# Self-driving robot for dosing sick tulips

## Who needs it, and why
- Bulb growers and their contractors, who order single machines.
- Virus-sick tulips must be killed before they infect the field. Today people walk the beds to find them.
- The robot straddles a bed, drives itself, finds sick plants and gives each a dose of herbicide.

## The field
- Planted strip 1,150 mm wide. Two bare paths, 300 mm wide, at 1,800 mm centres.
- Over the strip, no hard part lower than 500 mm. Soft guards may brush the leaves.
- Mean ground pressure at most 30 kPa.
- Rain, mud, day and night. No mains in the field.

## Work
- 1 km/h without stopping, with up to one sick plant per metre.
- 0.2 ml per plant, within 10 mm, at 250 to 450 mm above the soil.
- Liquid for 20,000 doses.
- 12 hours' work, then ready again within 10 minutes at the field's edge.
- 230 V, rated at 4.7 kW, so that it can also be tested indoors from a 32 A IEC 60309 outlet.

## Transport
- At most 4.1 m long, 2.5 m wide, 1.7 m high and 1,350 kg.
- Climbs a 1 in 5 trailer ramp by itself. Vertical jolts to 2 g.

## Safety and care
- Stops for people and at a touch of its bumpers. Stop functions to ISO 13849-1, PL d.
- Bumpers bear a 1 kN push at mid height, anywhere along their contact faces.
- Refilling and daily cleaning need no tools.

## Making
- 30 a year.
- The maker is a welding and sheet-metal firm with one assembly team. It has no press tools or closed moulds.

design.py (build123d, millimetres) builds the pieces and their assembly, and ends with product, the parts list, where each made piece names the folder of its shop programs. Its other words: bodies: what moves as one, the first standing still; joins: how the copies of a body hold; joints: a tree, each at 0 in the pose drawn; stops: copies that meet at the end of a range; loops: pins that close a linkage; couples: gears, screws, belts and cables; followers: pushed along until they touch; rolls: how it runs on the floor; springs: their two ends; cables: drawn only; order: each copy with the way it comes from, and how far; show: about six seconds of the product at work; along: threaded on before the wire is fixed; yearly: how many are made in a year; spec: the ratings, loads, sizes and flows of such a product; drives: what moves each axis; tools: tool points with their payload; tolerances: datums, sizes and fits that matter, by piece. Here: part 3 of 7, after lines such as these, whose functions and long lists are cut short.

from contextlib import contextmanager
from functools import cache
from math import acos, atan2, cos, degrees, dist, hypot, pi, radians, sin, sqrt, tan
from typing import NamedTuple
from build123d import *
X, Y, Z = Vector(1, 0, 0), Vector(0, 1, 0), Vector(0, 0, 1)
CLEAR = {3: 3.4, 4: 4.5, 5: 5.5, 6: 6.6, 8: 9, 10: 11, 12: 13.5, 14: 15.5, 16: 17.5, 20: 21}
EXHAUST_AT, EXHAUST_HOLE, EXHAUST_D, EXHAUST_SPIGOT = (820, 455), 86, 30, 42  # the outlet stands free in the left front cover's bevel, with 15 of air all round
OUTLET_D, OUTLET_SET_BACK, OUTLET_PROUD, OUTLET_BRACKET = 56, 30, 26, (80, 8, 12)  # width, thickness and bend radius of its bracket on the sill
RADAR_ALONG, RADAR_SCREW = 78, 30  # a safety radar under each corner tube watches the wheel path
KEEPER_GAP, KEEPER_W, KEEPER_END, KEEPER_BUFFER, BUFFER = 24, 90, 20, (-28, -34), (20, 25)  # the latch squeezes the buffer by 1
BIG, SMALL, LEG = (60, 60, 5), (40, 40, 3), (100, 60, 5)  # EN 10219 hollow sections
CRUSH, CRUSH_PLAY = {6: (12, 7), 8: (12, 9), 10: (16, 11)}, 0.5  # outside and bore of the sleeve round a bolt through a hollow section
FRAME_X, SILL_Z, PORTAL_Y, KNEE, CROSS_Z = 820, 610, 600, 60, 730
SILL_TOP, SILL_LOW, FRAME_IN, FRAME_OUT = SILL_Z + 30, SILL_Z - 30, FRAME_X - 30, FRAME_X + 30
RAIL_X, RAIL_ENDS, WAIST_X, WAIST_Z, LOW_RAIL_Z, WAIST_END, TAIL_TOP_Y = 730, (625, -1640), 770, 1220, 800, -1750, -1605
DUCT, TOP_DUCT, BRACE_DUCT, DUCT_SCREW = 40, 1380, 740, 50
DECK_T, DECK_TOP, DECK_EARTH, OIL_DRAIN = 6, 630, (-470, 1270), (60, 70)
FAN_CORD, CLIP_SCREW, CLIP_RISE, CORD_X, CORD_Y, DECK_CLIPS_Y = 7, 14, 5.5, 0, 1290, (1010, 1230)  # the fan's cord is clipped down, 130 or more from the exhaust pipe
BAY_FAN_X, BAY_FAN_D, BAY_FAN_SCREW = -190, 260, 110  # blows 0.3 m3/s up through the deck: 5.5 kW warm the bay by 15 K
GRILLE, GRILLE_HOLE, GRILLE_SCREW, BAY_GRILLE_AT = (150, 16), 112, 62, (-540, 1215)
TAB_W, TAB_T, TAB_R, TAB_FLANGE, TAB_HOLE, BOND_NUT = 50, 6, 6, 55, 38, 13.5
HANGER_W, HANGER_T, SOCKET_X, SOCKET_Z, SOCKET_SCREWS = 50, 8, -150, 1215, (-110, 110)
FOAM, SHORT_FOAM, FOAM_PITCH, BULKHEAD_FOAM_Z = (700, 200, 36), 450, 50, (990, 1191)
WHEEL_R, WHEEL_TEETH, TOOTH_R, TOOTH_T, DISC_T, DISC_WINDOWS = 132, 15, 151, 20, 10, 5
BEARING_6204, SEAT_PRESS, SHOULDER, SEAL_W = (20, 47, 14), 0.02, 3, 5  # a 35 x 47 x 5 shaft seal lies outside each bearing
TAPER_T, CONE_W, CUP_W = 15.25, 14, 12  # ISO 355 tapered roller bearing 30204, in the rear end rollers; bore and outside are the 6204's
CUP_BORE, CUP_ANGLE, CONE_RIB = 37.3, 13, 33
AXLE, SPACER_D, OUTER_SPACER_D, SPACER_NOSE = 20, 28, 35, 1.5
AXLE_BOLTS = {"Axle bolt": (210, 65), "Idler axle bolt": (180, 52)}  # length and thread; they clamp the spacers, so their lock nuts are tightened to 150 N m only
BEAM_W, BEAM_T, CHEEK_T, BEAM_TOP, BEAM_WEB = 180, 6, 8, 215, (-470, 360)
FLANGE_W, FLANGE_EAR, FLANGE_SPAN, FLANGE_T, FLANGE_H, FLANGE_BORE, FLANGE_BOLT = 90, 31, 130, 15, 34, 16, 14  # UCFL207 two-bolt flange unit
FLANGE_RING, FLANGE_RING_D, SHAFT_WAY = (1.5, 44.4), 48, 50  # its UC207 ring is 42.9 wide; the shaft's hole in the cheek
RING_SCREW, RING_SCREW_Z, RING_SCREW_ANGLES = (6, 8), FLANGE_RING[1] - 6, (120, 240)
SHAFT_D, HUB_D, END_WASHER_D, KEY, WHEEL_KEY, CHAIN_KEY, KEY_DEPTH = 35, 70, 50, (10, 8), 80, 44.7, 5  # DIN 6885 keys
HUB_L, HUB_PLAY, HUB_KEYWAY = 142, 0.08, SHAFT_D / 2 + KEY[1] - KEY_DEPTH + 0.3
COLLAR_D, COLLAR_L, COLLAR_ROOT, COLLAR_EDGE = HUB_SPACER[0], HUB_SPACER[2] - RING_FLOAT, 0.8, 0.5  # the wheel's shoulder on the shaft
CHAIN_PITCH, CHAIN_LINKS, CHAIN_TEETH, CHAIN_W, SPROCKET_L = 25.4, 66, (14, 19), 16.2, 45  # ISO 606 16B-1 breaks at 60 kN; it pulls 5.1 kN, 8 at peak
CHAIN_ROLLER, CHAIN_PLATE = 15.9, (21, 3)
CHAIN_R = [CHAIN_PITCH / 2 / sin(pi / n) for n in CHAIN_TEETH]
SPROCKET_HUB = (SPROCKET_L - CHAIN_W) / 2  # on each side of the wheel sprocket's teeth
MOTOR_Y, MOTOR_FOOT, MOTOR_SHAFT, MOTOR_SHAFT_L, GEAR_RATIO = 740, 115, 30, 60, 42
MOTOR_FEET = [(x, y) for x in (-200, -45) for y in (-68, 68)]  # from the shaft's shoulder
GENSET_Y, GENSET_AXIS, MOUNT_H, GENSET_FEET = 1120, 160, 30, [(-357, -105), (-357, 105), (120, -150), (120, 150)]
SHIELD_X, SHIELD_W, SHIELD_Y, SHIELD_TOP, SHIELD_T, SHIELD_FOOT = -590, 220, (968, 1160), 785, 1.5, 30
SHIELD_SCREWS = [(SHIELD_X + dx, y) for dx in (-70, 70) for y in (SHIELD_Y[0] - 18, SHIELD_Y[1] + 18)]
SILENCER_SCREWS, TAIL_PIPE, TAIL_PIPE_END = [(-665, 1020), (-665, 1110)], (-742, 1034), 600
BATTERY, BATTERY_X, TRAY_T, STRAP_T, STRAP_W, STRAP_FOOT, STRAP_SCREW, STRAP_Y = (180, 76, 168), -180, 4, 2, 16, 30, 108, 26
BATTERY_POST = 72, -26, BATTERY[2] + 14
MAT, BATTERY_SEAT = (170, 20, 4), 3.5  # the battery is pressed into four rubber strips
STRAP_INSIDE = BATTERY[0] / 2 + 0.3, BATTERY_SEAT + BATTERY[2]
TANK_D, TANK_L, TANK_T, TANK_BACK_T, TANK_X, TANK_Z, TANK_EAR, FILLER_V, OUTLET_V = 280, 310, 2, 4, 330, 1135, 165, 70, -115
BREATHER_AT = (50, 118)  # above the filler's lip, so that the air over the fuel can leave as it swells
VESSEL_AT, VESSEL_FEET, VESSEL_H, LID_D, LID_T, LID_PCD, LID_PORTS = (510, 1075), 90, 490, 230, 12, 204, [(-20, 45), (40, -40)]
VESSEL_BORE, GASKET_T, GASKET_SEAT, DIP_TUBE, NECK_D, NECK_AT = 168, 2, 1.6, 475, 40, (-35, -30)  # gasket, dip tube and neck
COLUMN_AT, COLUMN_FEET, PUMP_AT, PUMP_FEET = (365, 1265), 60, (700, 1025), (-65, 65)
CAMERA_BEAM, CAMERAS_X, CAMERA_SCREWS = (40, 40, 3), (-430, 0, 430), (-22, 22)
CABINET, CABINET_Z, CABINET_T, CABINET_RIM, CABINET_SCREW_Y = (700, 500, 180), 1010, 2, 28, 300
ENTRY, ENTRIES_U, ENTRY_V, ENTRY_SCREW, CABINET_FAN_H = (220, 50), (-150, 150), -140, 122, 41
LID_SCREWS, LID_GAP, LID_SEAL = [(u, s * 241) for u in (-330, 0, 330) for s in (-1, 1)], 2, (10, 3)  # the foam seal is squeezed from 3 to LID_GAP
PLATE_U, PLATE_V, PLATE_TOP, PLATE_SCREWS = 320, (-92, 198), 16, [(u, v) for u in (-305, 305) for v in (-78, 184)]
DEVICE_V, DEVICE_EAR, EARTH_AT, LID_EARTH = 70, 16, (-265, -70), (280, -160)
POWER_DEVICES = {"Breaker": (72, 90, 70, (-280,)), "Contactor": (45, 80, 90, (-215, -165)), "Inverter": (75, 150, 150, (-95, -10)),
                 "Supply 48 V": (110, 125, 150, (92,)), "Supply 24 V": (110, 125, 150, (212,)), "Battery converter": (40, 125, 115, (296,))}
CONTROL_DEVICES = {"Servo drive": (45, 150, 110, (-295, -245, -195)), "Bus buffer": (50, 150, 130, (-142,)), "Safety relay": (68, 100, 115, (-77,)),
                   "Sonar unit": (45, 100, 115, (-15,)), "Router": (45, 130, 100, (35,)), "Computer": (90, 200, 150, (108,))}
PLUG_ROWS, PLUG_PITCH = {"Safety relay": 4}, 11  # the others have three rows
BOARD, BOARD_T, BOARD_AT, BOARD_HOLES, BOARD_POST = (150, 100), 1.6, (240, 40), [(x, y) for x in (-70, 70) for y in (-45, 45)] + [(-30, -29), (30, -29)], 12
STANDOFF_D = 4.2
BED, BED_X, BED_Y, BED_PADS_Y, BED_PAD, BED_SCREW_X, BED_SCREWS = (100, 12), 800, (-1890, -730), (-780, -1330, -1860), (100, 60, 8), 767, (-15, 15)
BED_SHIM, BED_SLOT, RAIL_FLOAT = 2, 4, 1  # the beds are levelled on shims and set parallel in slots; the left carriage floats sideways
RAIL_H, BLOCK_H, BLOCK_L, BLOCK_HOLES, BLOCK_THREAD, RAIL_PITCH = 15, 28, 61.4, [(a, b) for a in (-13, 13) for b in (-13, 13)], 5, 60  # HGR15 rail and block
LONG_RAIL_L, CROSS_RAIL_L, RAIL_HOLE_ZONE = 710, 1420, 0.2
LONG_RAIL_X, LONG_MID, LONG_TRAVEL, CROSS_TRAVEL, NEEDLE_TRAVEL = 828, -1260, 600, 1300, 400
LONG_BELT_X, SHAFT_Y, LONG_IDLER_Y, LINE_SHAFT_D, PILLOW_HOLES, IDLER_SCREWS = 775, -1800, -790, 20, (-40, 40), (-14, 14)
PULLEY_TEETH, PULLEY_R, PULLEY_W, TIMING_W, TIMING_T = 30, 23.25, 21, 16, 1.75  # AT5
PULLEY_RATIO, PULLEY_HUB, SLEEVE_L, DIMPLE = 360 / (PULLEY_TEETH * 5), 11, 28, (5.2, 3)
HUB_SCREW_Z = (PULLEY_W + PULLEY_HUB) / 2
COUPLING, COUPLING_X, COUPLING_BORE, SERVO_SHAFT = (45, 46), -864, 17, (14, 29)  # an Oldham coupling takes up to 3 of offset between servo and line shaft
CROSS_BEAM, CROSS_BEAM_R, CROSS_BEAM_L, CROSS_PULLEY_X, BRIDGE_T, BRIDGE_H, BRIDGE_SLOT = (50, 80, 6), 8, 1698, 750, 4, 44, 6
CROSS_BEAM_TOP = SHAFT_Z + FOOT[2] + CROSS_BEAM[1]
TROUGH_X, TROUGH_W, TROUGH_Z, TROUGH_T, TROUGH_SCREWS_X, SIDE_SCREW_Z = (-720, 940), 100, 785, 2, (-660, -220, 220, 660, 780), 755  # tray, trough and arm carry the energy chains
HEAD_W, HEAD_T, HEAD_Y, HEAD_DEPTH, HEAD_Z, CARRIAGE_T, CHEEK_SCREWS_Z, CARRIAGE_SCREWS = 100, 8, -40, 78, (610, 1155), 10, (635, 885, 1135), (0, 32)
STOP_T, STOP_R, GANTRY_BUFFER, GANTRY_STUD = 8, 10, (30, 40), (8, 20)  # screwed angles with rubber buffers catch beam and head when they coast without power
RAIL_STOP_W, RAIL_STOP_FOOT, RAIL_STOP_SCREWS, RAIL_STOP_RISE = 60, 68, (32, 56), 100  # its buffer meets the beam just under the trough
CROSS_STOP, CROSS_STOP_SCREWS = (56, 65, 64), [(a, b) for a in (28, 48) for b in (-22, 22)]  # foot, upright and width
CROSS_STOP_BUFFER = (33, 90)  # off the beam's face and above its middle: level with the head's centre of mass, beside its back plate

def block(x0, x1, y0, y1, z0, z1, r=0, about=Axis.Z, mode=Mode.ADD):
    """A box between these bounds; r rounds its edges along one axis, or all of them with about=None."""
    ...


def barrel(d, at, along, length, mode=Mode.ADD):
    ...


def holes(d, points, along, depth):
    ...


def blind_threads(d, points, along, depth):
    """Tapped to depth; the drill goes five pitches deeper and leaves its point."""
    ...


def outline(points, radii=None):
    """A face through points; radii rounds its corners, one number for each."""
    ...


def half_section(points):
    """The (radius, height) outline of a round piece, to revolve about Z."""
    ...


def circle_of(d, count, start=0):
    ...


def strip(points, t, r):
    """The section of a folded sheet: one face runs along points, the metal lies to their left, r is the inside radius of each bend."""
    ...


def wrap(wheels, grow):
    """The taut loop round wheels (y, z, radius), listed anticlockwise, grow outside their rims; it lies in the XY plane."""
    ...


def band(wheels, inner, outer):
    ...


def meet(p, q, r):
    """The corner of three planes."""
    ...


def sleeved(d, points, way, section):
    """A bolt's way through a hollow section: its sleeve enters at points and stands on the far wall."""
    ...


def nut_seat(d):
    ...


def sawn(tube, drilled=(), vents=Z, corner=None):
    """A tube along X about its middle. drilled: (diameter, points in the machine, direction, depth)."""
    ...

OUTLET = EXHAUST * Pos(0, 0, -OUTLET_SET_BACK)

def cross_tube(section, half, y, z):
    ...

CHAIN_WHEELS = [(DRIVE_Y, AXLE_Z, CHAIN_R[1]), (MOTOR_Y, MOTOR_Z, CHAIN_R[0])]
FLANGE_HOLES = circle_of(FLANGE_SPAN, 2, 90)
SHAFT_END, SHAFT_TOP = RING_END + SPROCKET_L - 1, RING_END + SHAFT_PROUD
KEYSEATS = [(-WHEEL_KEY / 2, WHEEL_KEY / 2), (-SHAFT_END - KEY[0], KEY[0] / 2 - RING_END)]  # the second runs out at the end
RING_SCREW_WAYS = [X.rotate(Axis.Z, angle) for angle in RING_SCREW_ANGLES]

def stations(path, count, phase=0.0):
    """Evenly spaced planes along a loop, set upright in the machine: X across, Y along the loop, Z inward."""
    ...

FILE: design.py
def crush_sleeve(d, section):
    with BuildPart() as part:
        with BuildSketch():
            Circle(CRUSH[d][0] / 2)
            Circle(CRUSH[d][1] / 2, mode=Mode.SUBTRACT)
        extrude(amount=section[1] - section[2])
    return part.part


def make_bumper_sleeve():
    return crush_sleeve(10, BIG)


def make_rail_sleeve():
    return crush_sleeve(8, SMALL)


def make_camera_sleeve():
    return crush_sleeve(6, CAMERA_BEAM)


def make_beam_sleeve():
    return crush_sleeve(6, CROSS_BEAM)


def make_axle_sleeve():
    return crush_sleeve(8, CROSS_BEAM)


def make_drive_disc():
    with BuildPart() as part:
        with BuildSketch():
            Circle(WHEEL_R)
            Circle(HUB_D / 2 + 0.2, mode=Mode.SUBTRACT)
            with PolarLocations(WHEEL_R * 2 / 3, DISC_WINDOWS):
                Circle(24, mode=Mode.SUBTRACT)
        extrude(amount=DISC_T)
    return part.part


def make_tooth_ring():
    """Fifteen teeth of 450 HB wear plate at the belt's 60 mm pitch, between the two drive discs."""
    with BuildPart() as part:
        with BuildSketch():
            Circle(WHEEL_R - 4)
            with PolarLocations(0, WHEEL_TEETH):
                add(outline([(WHEEL_R - 10, -14), (TOOTH_R - 0.5, -7), (TOOTH_R - 0.5, 7), (WHEEL_R - 10, 14)], (0, 4, 4, 0)))
            Circle(HUB_D / 2 + 0.2, mode=Mode.SUBTRACT)
            with PolarLocations(WHEEL_R * 2 / 3, DISC_WINDOWS):
                Circle(24, mode=Mode.SUBTRACT)
        extrude(amount=TOOTH_T)
    return part.part


def make_drive_hub():
    half, bore = HUB_L / 2, (SHAFT_D + HUB_PLAY) / 2
    upper = [(bore, half - 1), (bore + 1, half), (HUB_D / 2 - 1, half), (HUB_D / 2, half - 1)]
    with BuildPart() as part:
        revolve(half_section(upper + [(r, -z) for r, z in upper[::-1]]), Axis.Z)
        block(0, HUB_KEYWAY, -KEY[0] / 2, KEY[0] / 2, -half, half, mode=Mode.SUBTRACT)
    return part.part


def make_drive_shaft():
    """The end screw clamps chain sprocket, inner bearing, spacer and wheel against its collar, so that bearing alone locates it.
    The outer bearing slides on the plain h8 journal beyond the collar, outboard at +Z."""
    r, collar, low, high = SHAFT_D / 2, COLLAR_D / 2, HUB_L / 2, HUB_L / 2 + COLLAR_L
    with BuildPart() as part:
        revolve(half_section([(0, -SHAFT_END), (r - 1, -SHAFT_END), (r, 1 - SHAFT_END), (r, low), (collar, low), (collar, high), (r, high),
                              (r, SHAFT_TOP - 1), (r - 1, SHAFT_TOP), (0, SHAFT_TOP)]), Axis.Z)
        roots, rims = part.edges().filter_by(GeomType.CIRCLE).filter_by_position(Axis.Z, low - 1, high + 1).group_by(SortBy.RADIUS)
        fillet(roots, COLLAR_ROOT)
        chamfer(rims, COLLAR_EDGE)
        with BuildSketch(Plane.YZ.offset(r - KEY_DEPTH)):
            for low, high in KEYSEATS:
                with Locations((0, (low + high) / 2)):
                    SlotOverall(high - low, KEY[0], rotation=90)
        extrude(amount=KEY[1], mode=Mode.SUBTRACT)
        blind_threads(12, [(0, 0, -SHAFT_END)], Z, 28)
    return part.part


def make_end_washer():
    with BuildPart() as part:
        with BuildSketch():
            Circle(END_WASHER_D / 2)
            Circle(CLEAR[12] / 2, mode=Mode.SUBTRACT)
        extrude(amount=BEAM_T)
    return part.part


def make_wheel_key():
    with BuildPart() as part:
        with BuildSketch(Plane.YZ):
            SlotOverall(WHEEL_KEY, KEY[0], rotation=90)
        extrude(amount=KEY[1])
    return part.part


def make_sprocket_key():
    with BuildPart() as part:
        block(0, KEY[1], -KEY[0] / 2, KEY[0] / 2, -CHAIN_KEY, 0)
    return part.part


def make_axle_bolt():
    return make_bolt(AXLE, AXLE_BOLTS["Axle bolt"][0])


def make_idler_axle_bolt():
    return make_bolt(AXLE, AXLE_BOLTS["Idler axle bolt"][0])


def make_shaft_screw():
    return make_bolt(12, 30)


def ring(outer, inner, low, high):
    with BuildPart() as part:
        barrel(outer, Z * low, Z, high - low)
        barrel(inner, Z * low, Z, high - low, Mode.SUBTRACT)
    return part.part


def make_bearing_inner_ring():
    return ring(28.6, BEARING_6204[0], 0, BEARING_6204[2])


def make_bearing_outer_ring():
    return ring(BEARING_6204[1], 29.2, 0, BEARING_6204[2])


def cup_race(z):
    """The radius of the cup's raceway, z from the cone's small face."""
    return CUP_BORE / 2 + (z + TAPER_T - CONE_W) * tan(radians(CUP_ANGLE))


def make_bearing_cone():
    """Its small face lies on z = 0; rollers and cage are drawn as one with it."""
    bore, small, large, gap = AXLE / 2, SPACER_D / 2, CONE_RIB / 2, 0.3
    rollers = [(cup_race(z) - gap, z) for z in (0.5, CUP_W - 0.5)]
    with BuildPart() as part:
        revolve(half_section([(bore, 0), (small, 0), *rollers, (large, CONE_W - 1), (large, CONE_W), (bore, CONE_W)]), Axis.Z)
    return part.part


def make_bearing_cup():
    """About its cone's small face."""
    r, back = BEARING_6204[1] / 2, CONE_W - TAPER_T
    front = back + CUP_W
    with BuildPart() as part:
        revolve(half_section([(cup_race(back), back), (r, back), (r, front), (cup_race(front), front)]), Axis.Z)
    return part.part


def make_flange_housing():
    """An oval flange with its two bolts along Y."""
    r, ear, span = FLANGE_W / 2, FLANGE_EAR / 2, FLANGE_SPAN / 2
    with BuildPart() as part:
        extrude(Face(wrap([(0, -span, ear), (0, 0, r), (0, span, ear), (0, 0, r)], 0)), FLANGE_T, dir=Z)
        revolve(half_section([(0, FLANGE_T), (r - 2, FLANGE_T), (r - 4, FLANGE_H - 4), (r - 9, FLANGE_H), (0, FLANGE_H)]), Axis.Z)
        holes(48.6, [(0, 0, 0)], Z, FLANGE_H)
        holes(FLANGE_BORE, [(*p, 0) for p in FLANGE_HOLES], Z, FLANGE_T)
    return part.part


def make_flange_insert():
    with BuildPart() as part:
        add(ring(FLANGE_RING_D, SHAFT_D, *FLANGE_RING))
        for way in RING_SCREW_WAYS:
            holes(RING_SCREW[0], [Z * RING_SCREW_Z], way, FLANGE_RING_D / 2)
    return part.part


def sprocket(which, bore, length, start=0):
    """Ready-bored 16B-1 sprocket with a keyway; the chain's plates run on its hub, which begins at start."""
    r, teeth, seat = CHAIN_R[which], CHAIN_TEETH[which], CHAIN_ROLLER / 2
    with BuildPart() as part:
        with BuildSketch():
            Circle(r + seat)
            with PolarLocations(r, teeth):
                Circle(seat + 0.1, mode=Mode.SUBTRACT)
                add(outline([(0, -seat), (12, -12.5), (12, 12.5), (0, seat)]), mode=Mode.SUBTRACT)
        extrude(amount=CHAIN_W)
        barrel(2 * r - CHAIN_PLATE[0], Z * start, Z, length)
        barrel(bore, Z * start, Z, length, Mode.SUBTRACT)
        width = KEY[0] if which else 8
        block(0, bore / 2 + 3.3, -width / 2, width / 2, start, start + length, mode=Mode.SUBTRACT)
    return part.part


def make_motor_sprocket():
    return sprocket(0, MOTOR_SHAFT, MOTOR_SHAFT_L + 1)


def make_wheel_sprocket():
    return sprocket(1, SHAFT_D, SPROCKET_L, -SPROCKET_HUB)

def make_chain():
    """Link plates on both sides of the teeth; the rollers that sit in the sprockets are left out."""
    pins = [Vector(at.origin.Y, at.origin.Z) for at in stations(wrap(CHAIN_WHEELS, 0), CHAIN_LINKS)]
    free = [p for p in pins if all((p - Vector(y, z)).length > r + CHAIN_ROLLER + 1 for y, z, r in CHAIN_WHEELS)]
    inner, (height, plate) = CHAIN_W / 2 + 0.4, CHAIN_PLATE
    with BuildSketch() as plates:
        add(band(CHAIN_WHEELS, -7.5, 7.5))
        with Locations(pins):
            Circle(height / 2)
    with BuildSketch() as links:
        for a, b in zip(pins[::2], pins[1::2]):
            with Locations(Location((a + b) / 2, degrees(atan2((b - a).Y, (b - a).X)))):
                SlotCenterToCenter((b - a).length, 13)
    with BuildPart() as part:
        for way in (-X, X):
            extrude(Plane.YZ.offset(way.X * inner) * plates.sketch, plate, dir=way)
            extrude(Plane.YZ.offset(way.X * (inner + plate)) * links.sketch, plate, dir=way)
        add([Solid.make_cylinder(CHAIN_ROLLER / 2, 2 * inner, Plane((-inner, p.X, p.Y), z_dir=X)) for p in free])
    return part.part


def make_gearbox():
    """In-line helical gearbox on feet, about its output shoulder; the shaft points to +X."""
    with BuildPart() as part:
        section = [(-78, -MOTOR_FOOT + 18), (78, -MOTOR_FOOT + 18), (78, 45), (48, 82), (-48, 82), (-78, 45)]
        extrude(Plane.YZ.offset(-185) * outline(section, (0, 0, 20, 20, 20, 20)), 125, dir=X)
        extrude(Plane.YZ.offset(-220) * outline([(-52, -MOTOR_FOOT + 18), (52, -MOTOR_FOOT + 18), (52, 60), (-52, 60)], (0, 0, 30, 30)), 195, dir=X)
        block(-220, -25, -84, 84, -MOTOR_FOOT, -MOTOR_FOOT + 18, 8)
        barrel(92, (-25, 0, 0), X, 15)
        barrel(160, (-250, 0, 0), X, 30)
        block(-150, -95, -22, 22, 82, 84, 3)
        barrel(41, (-60, 0, 0), X, 50, Mode.SUBTRACT)
        holes(CLEAR[12], [(x, y, -MOTOR_FOOT) for x, y in MOTOR_FEET], Z, 18)
    return part.part


def make_track_motor():
    """Size 90 four-pole motor, with its spring brake and encoder under the fan cowl."""
    with BuildPart() as part:
        with BuildSketch(Plane.YZ.offset(-250)):
            Circle(74)
            with PolarLocations(78, 28):
                Rectangle(16, 4)
        extrude(amount=-190)
        barrel(176, (-440, 0, 0), -X, 130)
        barrel(130, (-570, 0, 0), -X, 25)
        block(-400, -285, -55, 55, 70, 135, 10)
    return part.part


def make_gearbox_shaft():
    with BuildPart() as part:
        barrel(40.6, (-59.8, 0, 0), X, 59.8)
        barrel(MOTOR_SHAFT, (0, 0, 0), X, MOTOR_SHAFT_L)
        block(5, MOTOR_SHAFT_L - 5, -4, 4, 0, MOTOR_SHAFT / 2 + 3)
        holes(12, [(MOTOR_SHAFT_L, 0, 0)], -X, 28)
    return part.part


# ================================================================ front bay
def square_of(half):
    return [(a * half, b * half) for a in (-1, 1) for b in (-1, 1)]


def make_engine():
    """The generator set stands on z = 0, with its feet evenly to both sides of the crankshaft, which runs along X."""
    with BuildPart() as part:
        block(-40, 200, -125, 125, 16, 290, 35, Axis.X)
        block(80, 160, -178, 178, 0, 20, 12)
        lean = Plane((60, 20, 220), x_dir=X, z_dir=(0, 0.7, 0.72))
        add(lean * Solid.make_box(120, 100, 190, Plane((-60, -50, 0))))
        add([lean * Solid.make_box(150, 124, 5, Plane((-75, -62, z))) for z in range(110, 190, 12)])
        head = Solid.make_box(130, 96, 50, Plane((-65, -48, 190)))
        add(lean * head.fillet(14, head.edges()))
        block(10, 110, -40, 50, 280, 440, 20)
        holes(CLEAR[10], [(x, y, 0) for x, y in GENSET_FEET[2:]], Z, 20)
    return part.part


def make_engine_cowl():
    with BuildPart() as part:
        extrude(Plane.YZ.offset(-120) * outline([(-165, 10), (175, 10), (175, 290), (100, 385), (-90, 385), (-165, 300)], (10,) * 6), 80, dir=X)
    return part.part


def make_air_filter():
    with BuildPart() as part:
        block(-110, 170, -75, 125, 440, 512, 24, None)
        block(-80, 140, -50, 100, 500, 520, 9, None)
    return part.part


def make_fan_cover():
    with BuildPart() as part:
        barrel(280, (200, 0, GENSET_AXIS), X, 40)
        barrel(180, (240, 0, GENSET_AXIS), X, 25)
    return part.part


def make_alternator():
    with BuildPart() as part:
        barrel(210, (-330, 0, GENSET_AXIS), X, 180)
        block(-325, -235, -60, 20, GENSET_AXIS + 60, GENSET_AXIS + 135, 8)
    return part.part


def make_alternator_flange():
    with BuildPart() as part:
        barrel(236, (-150, 0, GENSET_AXIS), X, 30)
    return part.part


def make_alternator_shield():
    with BuildPart() as part:
        barrel(232, (-385, 0, GENSET_AXIS), X, 55)
        block(-385, -330, -130, 130, 0, 20, 10)
        block(-380, -335, -75, 75, 20, 90)
        holes(CLEAR[10], [(x, y, 0) for x, y in GENSET_FEET[:2]], Z, 20)
    return part.part


def make_alternator_cap():
    with BuildPart() as part:
        barrel(218, (-385, 0, GENSET_AXIS), -X, 55)
        fillet(part.edges().filter_by(GeomType.CIRCLE).sort_by(Axis.X)[0], 18)
        for z in range(-60, 61, 20):
            block(-441, -434, -sqrt(80 ** 2 - z ** 2), sqrt(80 ** 2 - z ** 2), GENSET_AXIS + z - 4, GENSET_AXIS + z + 4, mode=Mode.SUBTRACT)
    return part.part


def make_engine_mount():
    with BuildPart() as part:
        barrel(50, (0, 0, 0), Z, MOUNT_H)
        barrel(10, (0, 0, -20), Z, MOUNT_H + 55)
    return part.part


def make_heat_shield():
    (back, front), foot = SHIELD_Y, SHIELD_FOOT
    with BuildPart() as part:
        section = [(back - foot, DECK_TOP), (back, DECK_TOP), (back, SHIELD_TOP), (front, SHIELD_TOP), (front, DECK_TOP), (front + foot, DECK_TOP)]
        extrude(Plane.YZ * strip(section, SHIELD_T, 2), SHIELD_W / 2, both=True)
        holes(CLEAR[6], [(x - SHIELD_X, y, DECK_TOP) for x, y in SHIELD_SCREWS], Z, SHIELD_T)
        holes(CLEAR[8], [(x - SHIELD_X, y, SHIELD_TOP) for x, y in SILENCER_SCREWS], Z, SHIELD_T)
    return part.part


def make_silencer():
    """Pressed can with its seam, hanging bosses, tail pipe, wire guard and the pipe from the engine."""
    x, y = SHIELD_X - 70, sum(SHIELD_Y) / 2
    with BuildPart() as part:
        block(x - 100, x + 100, y - 80, y + 80, 680, 772, 25, None)
        block(x - 106, x + 106, y - 86, y + 86, 726, 729, 30)
        for spot in SILENCER_SCREWS:
            barrel(20, (*spot, 765), Z, SHIELD_TOP - 765)
        for dy in range(-70, 71, 20):
            block(x - 127, x - 124, y + dy - 1.5, y + dy + 1.5, 668, 745)
            block(x - 127, x - 60, y + dy - 1.5, y + dy + 1.5, 668, 671)
        for z in (690, 716, 742):
            block(x - 128, x - 123, y - 72, y + 72, z, z + 3)
        for dy in (-50, 50):
            block(x - 66, x - 60, y + dy - 3, y + dy + 3, 669, 685)
        barrel(EXHAUST_D, (*TAIL_PIPE, TAIL_PIPE_END), Z, 705 - TAIL_PIPE_END)
        holes(EXHAUST_D - 3, [(*TAIL_PIPE, TAIL_PIPE_END)], Z, 100)
        with BuildLine() as pipe:
            FilletPolyline((x + 90, y - 45, 720), (-470, y - 45, 720), (-420, GENSET_Y - 145, 730), (-120, GENSET_Y - 145, 730), radius=50)
        sweep(Plane((x + 90, y - 45, 720), z_dir=X) * Face(Wire.make_circle(15)), pipe.wire())
        holes(8, [(*p, SHIELD_TOP) for p in SILENCER_SCREWS], -Z, 16)
    return part.part


def make_exhaust_outlet():
    """Its flange lies on the bracket, at z = 0; the outer sleeve screens the cover from the pipe, and the hose is clamped on the spigot."""
    bore, pipe, r, end = EXHAUST_D / 2 - 1.5, EXHAUST_D / 2, OUTLET_D / 2, OUTLET_SET_BACK + OUTLET_PROUD
    with BuildPart() as part:
        revolve(half_section([(bore, -EXHAUST_SPIGOT), (pipe, -EXHAUST_SPIGOT), (pipe, end - 2), (r - 4, end - 2), (r - 3, OUTLET_SET_BACK), (r - 3, -20), (r, -20), (r, 0),
                              (r + 7, 0), (r + 7, 3), (r, 3), (r, OUTLET_SET_BACK), (r - 2, end), (bore, end)]), Axis.Z)
    return part.part


def make_outlet_bracket():
    """About the outlet's seat; its leg lies under the left sill, and leads the outlet's heat and the hose's weight into the frame."""
    (w, t, r), seat = OUTLET_BRACKET, Plane(OUTLET)
    knee = meet(seat, Plane(seat.origin, z_dir=seat.x_dir), Plane.XY.offset(SILL_LOW))
    foot = meet(Plane.YZ.offset(-FRAME_X), Plane(seat.origin, z_dir=seat.x_dir), Plane.XY.offset(SILL_LOW))
    section = [(p.Y, p.Z) for p in map(seat.to_local_coords, (foot, knee))] + [(-w / 2, 0)]
    with BuildPart() as part:
        extrude(Plane.YZ * strip(section, t, r), w / 2, both=True)
        holes(OUTLET_D + 1, [(0, 0, 0)], -Z, t)
    return part.part


def make_cord_clip():
    """About the cord, which runs along Y; its foot lies on z = 0."""
    with BuildPart() as part:
        block(0, CLIP_SCREW + 6, -6, 6, 0, 1.5)
        barrel(2 * CLIP_RISE - 0.2, (0, -6, CLIP_RISE), Y, 12)
        barrel(FAN_CORD + 0.2, (0, -6, CLIP_RISE), Y, 12, Mode.SUBTRACT)
        holes(CLEAR[5], [(CLIP_SCREW, 0, 0)], Z, 1.5)
    return part.part


def make_bay_fan():
    """Wall ring, guard and motor; its flange lies under z = 0. The blades are left out."""
    with BuildPart() as part:
        block(-BAY_FAN_SCREW - 25, BAY_FAN_SCREW + 25, -BAY_FAN_SCREW - 25, BAY_FAN_SCREW + 25, -3, 0, 20)
        barrel(BAY_FAN_D, (0, 0, -42), Z, 72)
        barrel(BAY_FAN_D - 6, (0, 0, -42), Z, 72, Mode.SUBTRACT)
        barrel(92, (0, 0, -42), Z, 66)
        for d in range(112, BAY_FAN_D - 10, 22):
            add(ring(d, d - 4, -42, -40))
        for turn in (0, 90):
            add(Solid.make_box(BAY_FAN_D - 4, 6, 4, Plane((2 - BAY_FAN_D / 2, -3, -42))).rotate(Axis.Z, turn))
        holes(CLEAR[6], [(*p, 0) for p in square_of(BAY_FAN_SCREW)], -Z, 3)
    return part.part


def louvre(depth):
    """A slatted hood on z = 0; the filter mat behind its slats is left out."""
    half, clear = GRILLE[0] / 2, GRILLE_HOLE / 2
    with BuildPart() as part:
        block(-half, half, -half, half, 0, depth, 5)
        block(-clear, clear, -clear, clear, 0, depth - 6, mode=Mode.SUBTRACT)
        for v in range(-48, 49, 12):
            block(-clear, clear, v - 4, v + 4, depth - 6, depth, mode=Mode.SUBTRACT)
        holes(CLEAR[4], [(*p, 0) for p in square_of(GRILLE_SCREW)], Z, depth)
    return part.part


def make_vent_grille():
    return louvre(GRILLE[1])


def make_lane_radar():
    """Hangs by its foot from z = 0 and looks along +Y."""
    half = RADAR_SCREW + 8
    with BuildPart() as part:
        block(-half, half, -half, half, -4, 0, 6)
        block(-35, 35, -14, 14, -76, -4, 6, Axis.Y)
        holes(CLEAR[6], [(*p, 0) for p in square_of(RADAR_SCREW)], -Z, 4)
    return part.part


def make_battery():
    (w, d, h), (x, y, z) = BATTERY, BATTERY_POST
    with BuildPart() as part:
        block(-w / 2, w / 2, -d / 2, d / 2, 0, h, TRAY_T, None)
        for side in (-1, 1):
            block(side * x - 8, side * x + 8, y - 8, y + 8, h, z, 2)
    return part.part


def make_battery_fuse():
    """Clamps on the plus terminal; about the terminal's top."""
    with BuildPart() as part:
        block(-12, 12, -12, 12, -12, 20, 3)
        block(-8, 8, -8, 8, -12, 0, 2, mode=Mode.SUBTRACT)
    return part.part


def make_battery_tray():
    d = BATTERY[1] / 2 + BATTERY_SEAT + TRAY_T
    with BuildPart() as part:
        extrude(Plane.YZ * strip([(-d, 30), (-d, 0), (d, 0), (d, 30)], TRAY_T, TRAY_T), STRAP_SCREW + 15, both=True)
        holes(nut_seat(6), [(side * STRAP_SCREW, STRAP_Y, 0) for side in (-1, 1)], Z, TRAY_T)
    return part.part


def make_battery_mat():
    with BuildPart() as part:
        with BuildSketch():
            RectangleRounded(*MAT[:2], 6)
        extrude(amount=MAT[2])
    return part.part


def make_battery_strap():
    w, h = STRAP_INSIDE
    with BuildPart() as part:
        extrude(Plane.XZ * strip([(-w - STRAP_FOOT, 0), (-w, 0), (-w, h), (w, h), (w, 0), (w + STRAP_FOOT, 0)], STRAP_T, STRAP_T), STRAP_W / 2, both=True)
        holes(CLEAR[6], [(side * STRAP_SCREW, 0, 0) for side in (-1, 1)], Z, STRAP_T)
    return part.part


def make_tank_shell():
    """Rolled from one sheet and welded along its seam."""
    with BuildPart() as part:
        with BuildSketch():
            Circle(TANK_D / 2)
            Circle(TANK_D / 2 - TANK_T, mode=Mode.SUBTRACT)
        extrude(amount=TANK_L)
    return part.part


def make_tank_back():
    with BuildPart() as part:
        with BuildSketch():
            Circle(TANK_D / 2 + 5)
            SlotCenterToCenter(2 * TANK_EAR, HANGER_W, rotation=90)
            with Locations((0, TANK_EAR), (0, -TANK_EAR)):
                Circle(CLEAR[8] / 2, mode=Mode.SUBTRACT)
        extrude(amount=TANK_BACK_T)
    return part.part


def make_tank_front():
    with BuildPart() as part:
        with BuildSketch():
            Circle(TANK_D / 2 + 2)
            with Locations((0, FILLER_V)):
                Circle(20, mode=Mode.SUBTRACT)
            with Locations((0, OUTLET_V), BREATHER_AT):
                Circle(4, mode=Mode.SUBTRACT)
        extrude(amount=TANK_T)
    return part.part


FILLER = Plane((0, 0, 0), x_dir=X, z_dir=(0, sin(radians(35)), cos(radians(35))))


def make_filler_neck():
    with BuildPart() as part:
        barrel(54, FILLER.z_dir * -30, FILLER.z_dir, 115)
        barrel(48, FILLER.z_dir * -30, FILLER.z_dir, 115, Mode.SUBTRACT)
        split(bisect_by=Plane.XY)
    return part.part


def make_filler_cap():
    with BuildPart() as part:
        barrel(68, FILLER.z_dir * 70, FILLER.z_dir, 26)
        barrel(54, FILLER.z_dir * 70, FILLER.z_dir, 15, Mode.SUBTRACT)
    return part.part


def make_fuel_cock():
    with BuildPart() as part:
        barrel(22, (0, 0, 0), Z, 26)
        barrel(9, (0, 0, 26), Z, 16)
        block(10, 14, -4, 24, 9, 17)
        holes(6, [(0, 0, 0)], Z, 42)
    return part.part


def make_tank_breather():
    with BuildPart() as part:
        barrel(16, (0, 0, 0), Z, 18)
        barrel(7, (0, 0, 18), Z, 14)
        holes(4, [(0, 0, 0)], Z, 32)
    return part.part


def make_socket_box():
    with BuildPart() as part:
        block(-130, 130, 0, 110, -90, 90, 10, Axis.Y)
        block(-138, 138, 110, 116, -98, 98, 10, Axis.Y)
        block(-20, 20, 0, 4, SOCKET_SCREWS[0] - 14, SOCKET_SCREWS[1] + 14, 8, Axis.Y)
        holes(CLEAR[8], [(0, 0, z) for z in SOCKET_SCREWS], Y, 4)
    return part.part


def make_large_socket():
    """IEC 60309 inlet with the alternator's plug in it and its flap raised."""
    with BuildPart() as part:
        block(-42, 42, 0, 14, -42, 42, 8, Axis.Y)
        barrel(68, (0, 14, 0), Y, 55)
        barrel(60, (0, 69, 0), Y, 75)
        barrel(42, (0, 144, 0), Y, 25)
        barrel(72, (0, 66, 33), (0, 0.1, 1), 9)
    return part.part


def make_small_socket():
    with BuildPart() as part:
        block(-26, 26, 0, 8, -26, 26, 5, Axis.Y)
        barrel(48, (0, 8, 0), Y, 20)
    return part.part


def vessel(profile, feet):
    with BuildPart() as part:
        revolve(half_section(profile), Axis.Z)
        block(-feet - 12, feet + 12, -feet - 12, feet + 12, 0, 10, 10)
        holes(CLEAR[6], [(*p, 0) for p in square_of(feet)], Z, 10)
    return part.part


def make_dosing_vessel():
    top, bore = VESSEL_H, VESSEL_BORE / 2
    with BuildPart() as part:
        add(vessel([(0, 0), (96, 0), (96, 110), (90, 112), (90, top - 90), (96, top - 88), (96, top - 20), (LID_D / 2, top - 20), (LID_D / 2, top), (bore, top), (bore, 20), (0, 20)], VESSEL_FEET))
        holes(8, [(*p, top) for p in circle_of(LID_PCD, 6)], -Z, 20)
    return part.part


def make_filter_column():
    return vessel([(0, 0), (66, 0), (66, 170), (60, 172), (60, 320), (66, 322), (66, 380), (36, 410), (36, 445), (22, 447), (22, 500), (0, 500)], COLUMN_FEET)


def make_vessel_lid():
    with BuildPart() as part:
        with BuildSketch():
            Circle(LID_D / 2)
            with Locations(circle_of(LID_PCD, 6)):
                Circle(CLEAR[8] / 2, mode=Mode.SUBTRACT)
            with Locations(LID_PORTS):
                Circle(6, mode=Mode.SUBTRACT)
            with Locations(NECK_AT):
                Circle(NECK_D / 2 - 3, mode=Mode.SUBTRACT)
        extrude(amount=LID_T)
    return part.part


def make_lid_gasket():
    with BuildPart() as part:
        with BuildSketch():
            Circle(LID_D / 2)
            Circle(VESSEL_BORE / 2, mode=Mode.SUBTRACT)
            with Locations(circle_of(LID_PCD, 6)):
                Circle(CLEAR[8] / 2, mode=Mode.SUBTRACT)
        extrude(amount=GASKET_T)
    return part.part


def make_vessel_neck():
    return ring(NECK_D, NECK_D - 6, 0, 30)


def make_vessel_cap():
    with BuildPart() as part:
        barrel(NECK_D + 10, (0, 0, 18), Z, 20)
        barrel(NECK_D, (0, 0, 18), Z, 12, Mode.SUBTRACT)
    return part.part


def make_ball_valve():
    """Draws from the vessel's floor through its dip tube; two lugs stop the lever."""
    with BuildPart() as part:
        barrel(12, (0, 0, -LID_T), Z, LID_T)
        barrel(8, (0, 0, 0), -Z, DIP_TUBE)
        extrude(outline(circle_of(26, 6)), 36, dir=Z)
        barrel(12, (0, 0, 22), Y, 34)
        barrel(8, (0, 0, 36), Z, 12.1)
        barrel(12, (0, 0, 48.1), Z, 4)
        for s in (-1, 1):
            block(*sorted((s * 7, s * 11)), *sorted((s * 7, s * 11)), 26, 47)
    return part.part


def make_valve_lever():
    """Open: it lies along the outlet."""
    with BuildPart() as part:
        barrel(18, (0, 0, 36.1), Z, 10)
        block(-7, 7, 0, 95, 42, 48, 3)
        barrel(8.1, (0, 0, 36), Z, 12, Mode.SUBTRACT)
    return part.part


def make_return_valve():
    """Holds the line at 1.5 bar and lets the rest of the pump's flow back into the vessel; its gauge stands on top."""
    with BuildPart() as part:
        barrel(12, (0, 0, -LID_T), Z, LID_T)
        extrude(outline(circle_of(18, 6)), 30, dir=Z)
        barrel(10, (0, 0, 16), X, 26)
        barrel(50, (0, -12, 52), Y, 26)
    return part.part


def make_pump():
    with BuildPart() as part:
        block(-30, 30, PUMP_FEET[0] - 10, PUMP_FEET[1] + 10, 0, 5, 6)
        barrel(56, (0, -52, 30), Y, 70)
        block(-32, 32, 18, 52, 3, 66, 8, Axis.Y)
        for x in (-16, 16):
            barrel(10, (x, 35, 66), Z, 14)
        holes(CLEAR[5], [(0, y, 0) for y in PUMP_FEET], Z, 5)
    return part.part


def foam(w):
    """Egg-crate sound foam, self-adhesive."""
    (_, h, t), pitch = FOAM, FOAM_PITCH
    ridges = lambda size: [(-size / 2, 0), *((-size / 2 + k * pitch / 2, t if k % 2 else t / 2) for k in range(2 * size // pitch + 1)), (size / 2, 0)]
    with BuildPart() as part:
        extrude(Plane.XZ * outline(ridges(w)), h / 2, both=True)
        extrude(Plane.YZ * outline(ridges(h)), w / 2, both=True, mode=Mode.INTERSECT)
    return part.part


def make_foam():
    return foam(FOAM[0])


def make_short_foam():
    return foam(SHORT_FOAM)


def duct(length, screws):
    """Slotted wiring duct; its back lies on z = 0."""
    with BuildPart() as part:
        block(-length / 2, length / 2, -DUCT / 2, DUCT / 2, 0, DUCT)
        block(-length / 2, length / 2, 1.5 - DUCT / 2, DUCT / 2 - 1.5, 2, DUCT - 1.5, mode=Mode.SUBTRACT)
        add([Solid.make_box(7, DUCT, DUCT - 14, Plane((x - 3.5, -DUCT / 2, 8))) for x in range(10 - length // 2, length // 2, 20)], mode=Mode.SUBTRACT)
        spots = [s * (length / 2 - DUCT_SCREW) for s in screws]
        holes(CLEAR[5], [(x, 0, 0) for x in spots], Z, 2)
        holes(12, [(x, 0, DUCT) for x in spots], -Z, 2)
    return part.part


def make_top_duct():
    return duct(TOP_DUCT, (-1, 0, 1))


def make_brace_duct():
    return duct(BRACE_DUCT, (-1, 1))


# ================================================================ cabinets, cameras and lamps
def device_holes(devices):
    return [(u, DEVICE_V + s * (h / 2 + DEVICE_EAR)) for w, h, d, spots in devices.values() for u in spots for s in (-1, 1)]


# Tapped blind bosses in the enclosure: thread, mouths, the way in, and depth.
CABINET_BOSSES = [(6, [(*p, PLATE_TOP - CABINET_T) for p in PLATE_SCREWS], -Z, 11),
                  (5, [(*p, CABINET[2]) for p in LID_SCREWS], -Z, 12),
                  (4, [(u + s * ENTRY_SCREW, ENTRY_V, 0) for u in ENTRIES_U for s in (-1, 1)], Z, 13),
                  *((4, [(end * CABINET[0] / 2, DEVICE_V + s * GRILLE_SCREW, CABINET[2] / 2 + s * GRILLE_SCREW) for s in (-1, 1)], -X * end, 11) for end in (-1, 1))]


def make_cabinet():
    """A seam-welded enclosure with a rim for the lid's seal; its back lies on z = 0."""
    (w, h, d), t = CABINET, CABINET_T
    with BuildPart() as part:
        block(-w / 2, w / 2, -h / 2, h / 2, 0, d, 2 * t)
        block(t - w / 2, w / 2 - t, t - h / 2, h / 2 - t, t, d - t, t, mode=Mode.SUBTRACT)
        block(CABINET_RIM - w / 2, w / 2 - CABINET_RIM, CABINET_RIM - h / 2, h / 2 - CABINET_RIM, d - t, d, mode=Mode.SUBTRACT)
        for thread, mouths, way, depth in CABINET_BOSSES:
            for mouth in mouths:
                barrel(2 * thread + 2, mouth, way, depth + t)
            holes(thread, mouths, way, depth)
        for u in ENTRIES_U:
            block(u - ENTRY[0] / 2, u + ENTRY[0] / 2, ENTRY_V - ENTRY[1] / 2, ENTRY_V + ENTRY[1] / 2, 0, t, 10, mode=Mode.SUBTRACT)
        holes(CLEAR[8], [(s * CABINET_SCREW_Y, z - CABINET_Z, 0) for s in (-1, 1) for z in (LOW_RAIL_Z, WAIST_Z)], Z, t)
        holes(GRILLE_HOLE, [(-w / 2, DEVICE_V, d / 2)], X, w)
    return part.part


def mounting_plate(devices, d_more, more):
    with BuildPart() as part:
        block(-PLATE_U, PLATE_U, *PLATE_V, PLATE_TOP - CABINET_T, PLATE_TOP, 5)
        holes(CLEAR[6], [(*p, PLATE_TOP) for p in PLATE_SCREWS], -Z, CABINET_T)
        holes(nut_seat(4), [(*p, PLATE_TOP) for p in device_holes(devices)], -Z, CABINET_T)
        holes(d_more, [(*p, PLATE_TOP) for p in more], -Z, CABINET_T)
    return part.part


def make_power_plate():
    return mounting_plate(POWER_DEVICES, CLEAR[6], [EARTH_AT])


def make_control_plate():
    return mounting_plate(CONTROL_DEVICES, STANDOFF_D, [(BOARD_AT[0] + x, BOARD_AT[1] + y) for x, y in BOARD_HOLES])


def cabinet_lid(earth_holes):
    """Its outer face lies on z = 0; bosses round the screws limit the seal's squeeze."""
    w, h, t = CABINET[0] / 2 + 0.5, CABINET[1] / 2 + 0.5, CABINET_T
    with BuildPart() as part:
        block(-w - t, w + t, -h - t, h + t, 0, 16, 3 * t)
        block(-w, w, -h, h, t, 16, 2 * t, mode=Mode.SUBTRACT)
        for p in LID_SCREWS:
            barrel(12, (*p, t), Z, LID_GAP)
        holes(CLEAR[5], [(*p, 0) for p in LID_SCREWS], Z, t + LID_GAP)
        if earth_holes:
            holes(CLEAR[6], earth_holes, Z, t)
    return part.part


def make_cabinet_seal():
    (w, h), (width, t) = (size / 2 - CABINET_RIM + 1 for size in CABINET[:2]), LID_SEAL
    with BuildPart() as part:
        block(-w - width, w + width, -h - width, h + width, 0, t, width + 2)
        block(-w, w, -h, h, 0, t, 2, mode=Mode.SUBTRACT)
    return part.part


def make_power_lid():
    return cabinet_lid([(*LID_EARTH, 0)])


def make_control_lid():
    return cabinet_lid([])


def device(name):
    """A panel-mounted unit with two ears; its plugs sit in rows underneath."""
    w, h, d, spots = {**POWER_DEVICES, **CONTROL_DEVICES}[name]
    with BuildPart() as part:
        block(-w / 2, w / 2, -h / 2, h / 2, 0, d, 3)
        block(-10, 10, -h / 2 - DEVICE_EAR - 6, h / 2 + DEVICE_EAR + 6, 0, 2, 4)
        block(3 - w / 2, w / 2 - 3, -h / 2 - 10, -h / 2, 24, 29 + PLUG_ROWS.get(name, 3) * PLUG_PITCH)
        if w > 50:
            add([Solid.make_box(3, h - 20, 6, Plane((x - 1.5, 10 - h / 2, d - 6))) for x in range(12 - w // 2, w // 2 - 8, 12)], mode=Mode.SUBTRACT)
        holes(CLEAR[4], [(0, s * (h / 2 + DEVICE_EAR), 0) for s in (-1, 1)], Z, 2)
    return part.part


def make_breaker():
    return device("Breaker")


def make_contactor():
    return device("Contactor")


def make_inverter():
    return device("Inverter")


def make_supply_48_v():
    return device("Supply 48 V")


def make_supply_24_v():
    return device("Supply 24 V")


def make_servo_drive():
    return device("Servo drive")


def make_safety_relay():
    return device("Safety relay")


def make_router():
    return device("Router")


def make_computer():
    return device("Computer")


def make_battery_converter():
    return device("Battery converter")


def make_bus_buffer():
    return device("Bus buffer")


def make_sonar_unit():
    return device("Sonar unit")


def make_output_board():
    """The maker's own board: it switches valve, pump and brakes behind the stop circuit's contacts, and lamps, fan and starter before them."""
    with BuildPart() as part:
        with BuildSketch():
            Rectangle(*BOARD)
            with Locations(BOARD_HOLES):
                Circle(1.6, mode=Mode.SUBTRACT)
        extrude(amount=BOARD_T)
    return part.part


def make_earth_stud():
    with BuildPart() as part:
        hexagon(*HEX[6][:2], -HEX[6][1])
        barrel(6, (0, 0, 0), Z, 16)
    return part.part


def make_earth_lug():
    """Ring terminal on its serrated washer."""
    with BuildPart() as part:
        barrel(12, (0, 0, 0), Z, 2)
        block(-2.5, 2.5, 0, 14, 0, 2)
        barrel(6, (0, 12, 3.5), Y, 10)
        holes(CLEAR[6], [(0, 0, 0)], Z, 2)
    return part.part


def make_cable_entry():
    """The slit foam insert that seals and grips the cables is left out."""
    w, h = ENTRY
    with BuildPart() as part:
        block(-w / 2 - 20, w / 2 + 20, -h / 2 - 8, h / 2 + 8, 0, 5, 12)
        block(2 - w / 2, w / 2 - 2, 2 - h / 2, h / 2 - 2, 0, 5, 8, mode=Mode.SUBTRACT)
        holes(CLEAR[4], [(s * ENTRY_SCREW, 0, 0) for s in (-1, 1)], Z, 5)
    return part.part


def make_cabinet_fan():
    """The fan's motor hangs behind the hood's slats; its blades are left out."""
    with BuildPart() as part:
        add(louvre(CABINET_FAN_H))
        barrel(42, (0, 0, 2), Z, 23)
        block(-58, 58, -3, 3, 22, 25)
    return part.part


CAMERA_TUBE = cross_tube(CAMERA_BEAM, WAIST_X + 20, 0, WAIST_Z + SMALL[1])


def make_camera_beam():
    z = CAMERA_TUBE.a[2]
    return sawn(CAMERA_TUBE, [*sleeved(8, [(s * WAIST_X, 0, z - 20) for s in (-1, 1)], Z, CAMERA_BEAM),
                              *sleeved(6, [(x + dx, 20, z) for x in CAMERAS_X for dx in CAMERA_SCREWS], -Y, CAMERA_BEAM)], None, 4)


def make_detection_camera():
    with BuildPart() as part:
        block(-35, 35, 0, 70, -70, 50, 8)
        barrel(56, (0, 35, -70), -Z, 70)
        barrel(46, (0, 35, -140), Z, 4, Mode.SUBTRACT)
        barrel(16, (0, 35, 50), Z, 16)
        holes(6, [(x, 0, 0) for x in CAMERA_SCREWS], Y, 14)
    return part.part


def make_light_bar():
    with BuildPart() as part:
        block(30 - WAIST_X, WAIST_X - 30, -20, 20, -34, 0, 8, Axis.X)
        block(-WAIST_X - 14, WAIST_X + 14, -12, 12, -3, 0, 5)
        holes(CLEAR[6], [(s * WAIST_X, 0, 0) for s in (-1, 1)], -Z, 3)
    return part.part


# ================================================================ gantry
CROSS_TUBE = cross_tube(CROSS_BEAM, CROSS_BEAM_L / 2, 0, CROSS_BEAM_TOP - CROSS_BEAM[1] / 2)
IDLER_BRACKET_X = LONG_BELT_X + SLEEVE_L / 2


def rail_holes(length):
    count = (length // 2 - 10) // RAIL_PITCH
    return [k * RAIL_PITCH for k in range(-count, count + 1)]


def rail_screws(length):
    """The load is light, so every second hole takes a screw."""
    return [x for x in rail_holes(length) if x // RAIL_PITCH % 2]


def make_rail_bed():
    """Turned over for the left side."""
    (w, t), x = BED, LONG_RAIL_X - BED_X
    with BuildPart() as part:
        block(-w / 2, w / 2, *BED_Y, -t / 2, t / 2)
        holes(4, [(x, LONG_MID + y, t / 2) for y in rail_screws(LONG_RAIL_L)], -Z, t)
        holes(6, [(x, LONG_IDLER_Y + y, t / 2) for y in IDLER_SCREWS], -Z, t)
        holes(8, [(x, SHAFT_Y + y, t / 2) for y in PILLOW_HOLES] + [(BED_SCREW_X - BED_X, y + dy, t / 2) for y in BED_PADS_Y for dy in BED_SCREWS], -Z, t)
        holes(8, [(RAIL_STOP_X - BED_X, y + end * dy, t / 2) for end, y in RAIL_STOP_Y.items() for dy in RAIL_STOP_SCREWS], -Z, t)
    return part.part


def rail_section(play=0):
    half = [(7.5 + play, 0), (7.5 + play, 5 + play), (5.5 + play, 7 + play), (5.5 + play, 9 - play), (7.5 + play, 11 - play), (7.5 + play, RAIL_H + play)]
    return Plane.YZ * outline(half + [(-y, z) for y, z in half[::-1]])


def profile_rail(length):
    with BuildPart() as part:
        extrude(rail_section(), length / 2, both=True)
        holes(CLEAR[4], [(x, 0, 0) for x in rail_holes(length)], Z, RAIL_H)
        holes(7.5, [(x, 0, RAIL_H) for x in rail_holes(length)], -Z, 5.3)
    return part.part


def make_long_rail():
    return profile_rail(LONG_RAIL_L)


def make_cross_rail():
    return profile_rail(CROSS_RAIL_L)


def guide_block(side_play=0):
    with BuildPart() as part:
        block(-BLOCK_L / 2, BLOCK_L / 2, -17, 17, 4.3, BLOCK_H)
        for y in {-side_play, side_play}:
            extrude(rail_section(0.05).translate(Y * y), BLOCK_L / 2, both=True, mode=Mode.SUBTRACT)
        holes(4, [(*p, BLOCK_H) for p in BLOCK_HOLES], -Z, BLOCK_THREAD)
    return part.part


def make_long_block():
    return guide_block()


def make_cross_block():
    return guide_block()


def make_floating_rail():
    return profile_rail(LONG_RAIL_L)


def make_floating_block():
    """Takes up the beam's growth, 0.5 in 25 K, and what the rails are out of parallel."""
    return guide_block(RAIL_FLOAT)

# Each stop's upright stands one buffer's length beyond the end of travel; the rail stops are flush with the beds' outer edges.
RAIL_STOP_X, CROSS_STOP_X = BED_X + (BED[0] - RAIL_STOP_W) / 2, (CROSS_TRAVEL + HEAD_W) / 2 + GANTRY_BUFFER[1]
RAIL_STOP_Y = {end: LONG_MID + end * ((LONG_TRAVEL + CROSS_BEAM[0]) / 2 + GANTRY_BUFFER[1] + TROUGH_T * (end > 0)) for end in (-1, 1)}
CROSS_STOP_AT = {side: Pos(side * CROSS_STOP_X, -CROSS_BEAM[0] / 2, CROSS_BEAM_TOP - CROSS_BEAM[1] / 2) for side in (-1, 1)}


def make_rail_stop():
    """An angle on the rail bed; the buffer stands on its face x = 0, and its foot points away along X."""
    with BuildPart() as part:
        extrude(Plane.XZ * strip([(0, RAIL_STOP_RISE + GANTRY_BUFFER[0] / 2), (0, 0), (RAIL_STOP_FOOT, 0)], STOP_T, STOP_R), RAIL_STOP_W / 2, both=True)
        fillet(part.edges().filter_by(Axis.X).group_by(Axis.Z)[-1], STOP_T)
        holes(CLEAR[8], [(x, 0, 0) for x in RAIL_STOP_SCREWS], Z, STOP_T)
        holes(GANTRY_STUD[0], [(0, 0, RAIL_STOP_RISE)], X, STOP_T)
    return part.part


def make_right_cross_stop():
    """An angle on the beam's rear face, y = 0; an ear of its upright rises behind the pulley and carries the buffer."""
    (foot, upright, w), (off, rise), r = CROSS_STOP, CROSS_STOP_BUFFER, GANTRY_BUFFER[0] / 2
    root = STOP_R + 1.5 * STOP_T
    ear = [(-upright, 0), (-root, 0), (-root, w / 2), (r - off, rise - r), (r - off, rise + r), (-r - off, rise + r), (-upright, w / 2)]
    with BuildPart() as part:
        extrude(strip([(foot, 0), (0, 0), (0, -upright)], STOP_T, STOP_R), w / 2, both=True)
        extrude(Plane.YZ * outline(ear, (0, 0, 0, 0, STOP_T, STOP_T, 0)), STOP_T, dir=X)
        fillet(part.edges().filter_by(Axis.X).sort_by_distance((STOP_T / 2, -root, w / 2))[0], 3)
        holes(CLEAR[5], [(x, 0, z) for x, z in CROSS_STOP_SCREWS], -Y, STOP_T)
        holes(GANTRY_STUD[0], [(0, -off, rise)], X, STOP_T)
    return part.part


def make_left_cross_stop():
    with BuildPart() as part:
        add(make_right_cross_stop().mirror(Plane.YZ))
    return part.part


def make_gantry_buffer():
    with BuildPart() as part:
        barrel(GANTRY_BUFFER[0], (0, 0, 0), Z, GANTRY_BUFFER[1])
        barrel(GANTRY_STUD[0], (0, 0, 0), -Z, GANTRY_STUD[1])
    return part.part


def make_buffer():
    with BuildPart() as part:
        barrel(BUFFER[0], (0, 0, 0), Z, BUFFER[1])
        barrel(6, (0, 0, 0), -Z, TAB_T)
    return part.part


def make_pillow_housing():
    with BuildPart() as part:
        block(-10, 10, -50, 50, 0, 10, 4)
        block(-10, 10, -24, 24, 0, BLOCK_H)
        barrel(52, (-10, 0, BLOCK_H), X, 20)
        barrel(28.4, (-10, 0, BLOCK_H), X, 20, Mode.SUBTRACT)
        holes(CLEAR[8], [(0, y, 0) for y in PILLOW_HOLES], Z, 10)
    return part.part


def make_pillow_insert():
    with BuildPart() as part:
        barrel(28.2, (-21, 0, BLOCK_H), X, 31)
        barrel(33, (-21, 0, BLOCK_H), X, 10.8)
        barrel(LINE_SHAFT_D, (-21, 0, BLOCK_H), X, 31, Mode.SUBTRACT)
        holes(5, [(-15.5, 0, BLOCK_H)], Z, 17)
    return part.part


LINE_SHAFT = (COUPLING_X + COUPLING[1] / 2 - COUPLING_BORE, LONG_RAIL_X + 12)


def make_line_shaft():
    """Ties both belts together, so that the beam can't skew; the pulleys' set screws sit in its dimples."""
    r, floor = DIMPLE[0] / 2, LINE_SHAFT_D / 2 - DIMPLE[1]
    dimple = Solid.revolve(half_section([(0, floor - 0.6 * r), (r, floor), (r, LINE_SHAFT_D), (0, LINE_SHAFT_D)]), 360, Axis.Z)
    with BuildPart() as part:
        barrel(LINE_SHAFT_D, (LINE_SHAFT[0], 0, 0), X, LINE_SHAFT[1] - LINE_SHAFT[0])
        add([Pos(x, 0, 0) * dimple for x in (HUB_SCREW_Z - LONG_BELT_X, LONG_BELT_X - HUB_SCREW_Z)], mode=Mode.SUBTRACT)
    return part.part


def pulley(bore, hub):
    """AT5, 30 teeth, flanged; its axis is Z."""
    half = PULLEY_W / 2
    with BuildPart() as part:
        with BuildSketch():
            Circle(PULLEY_R)
            with PolarLocations(PULLEY_R, PULLEY_TEETH):
                Rectangle(2.2, 2.7, mode=Mode.SUBTRACT)
        extrude(amount=half, both=True)
        for s in (-1, 1):
            barrel(52, (0, 0, s * half), -Z * s, 1.5)
        if hub:
            barrel(34, (0, 0, half), Z, hub)
            holes(5, [(0, 0, HUB_SCREW_Z)], Y, 18)
        barrel(bore, (0, 0, -half), Z, PULLEY_W + hub, Mode.SUBTRACT)
    return part.part


def make_long_pulley():
    return pulley(LINE_SHAFT_D, PULLEY_HUB)


def make_cross_pulley():
    return pulley(14, PULLEY_HUB)


def make_idler_pulley():
    return pulley(16.1, 0)


def make_idler_sleeve():
    half, end = PULLEY_W / 2, SLEEVE_L / 2
    with BuildPart() as part:
        revolve(half_section([(4.2, -end), (10, -end), (10, -half - 0.1), (8, -half - 0.1), (8, half + 0.1), (10, half + 0.1), (10, end), (4.2, end)]), Axis.Z)
    return part.part


def timing_belt(span):
    """Teeth left off."""
    with BuildPart() as part:
        extrude(band([(-span / 2, 0, PULLEY_R), (span / 2, 0, PULLEY_R)], 0, TIMING_T), TIMING_W / 2, both=True)
    return part.part


def make_long_belt():
    return timing_belt(LONG_IDLER_Y - SHAFT_Y)


def make_cross_belt():
    return timing_belt(2 * CROSS_PULLEY_X)
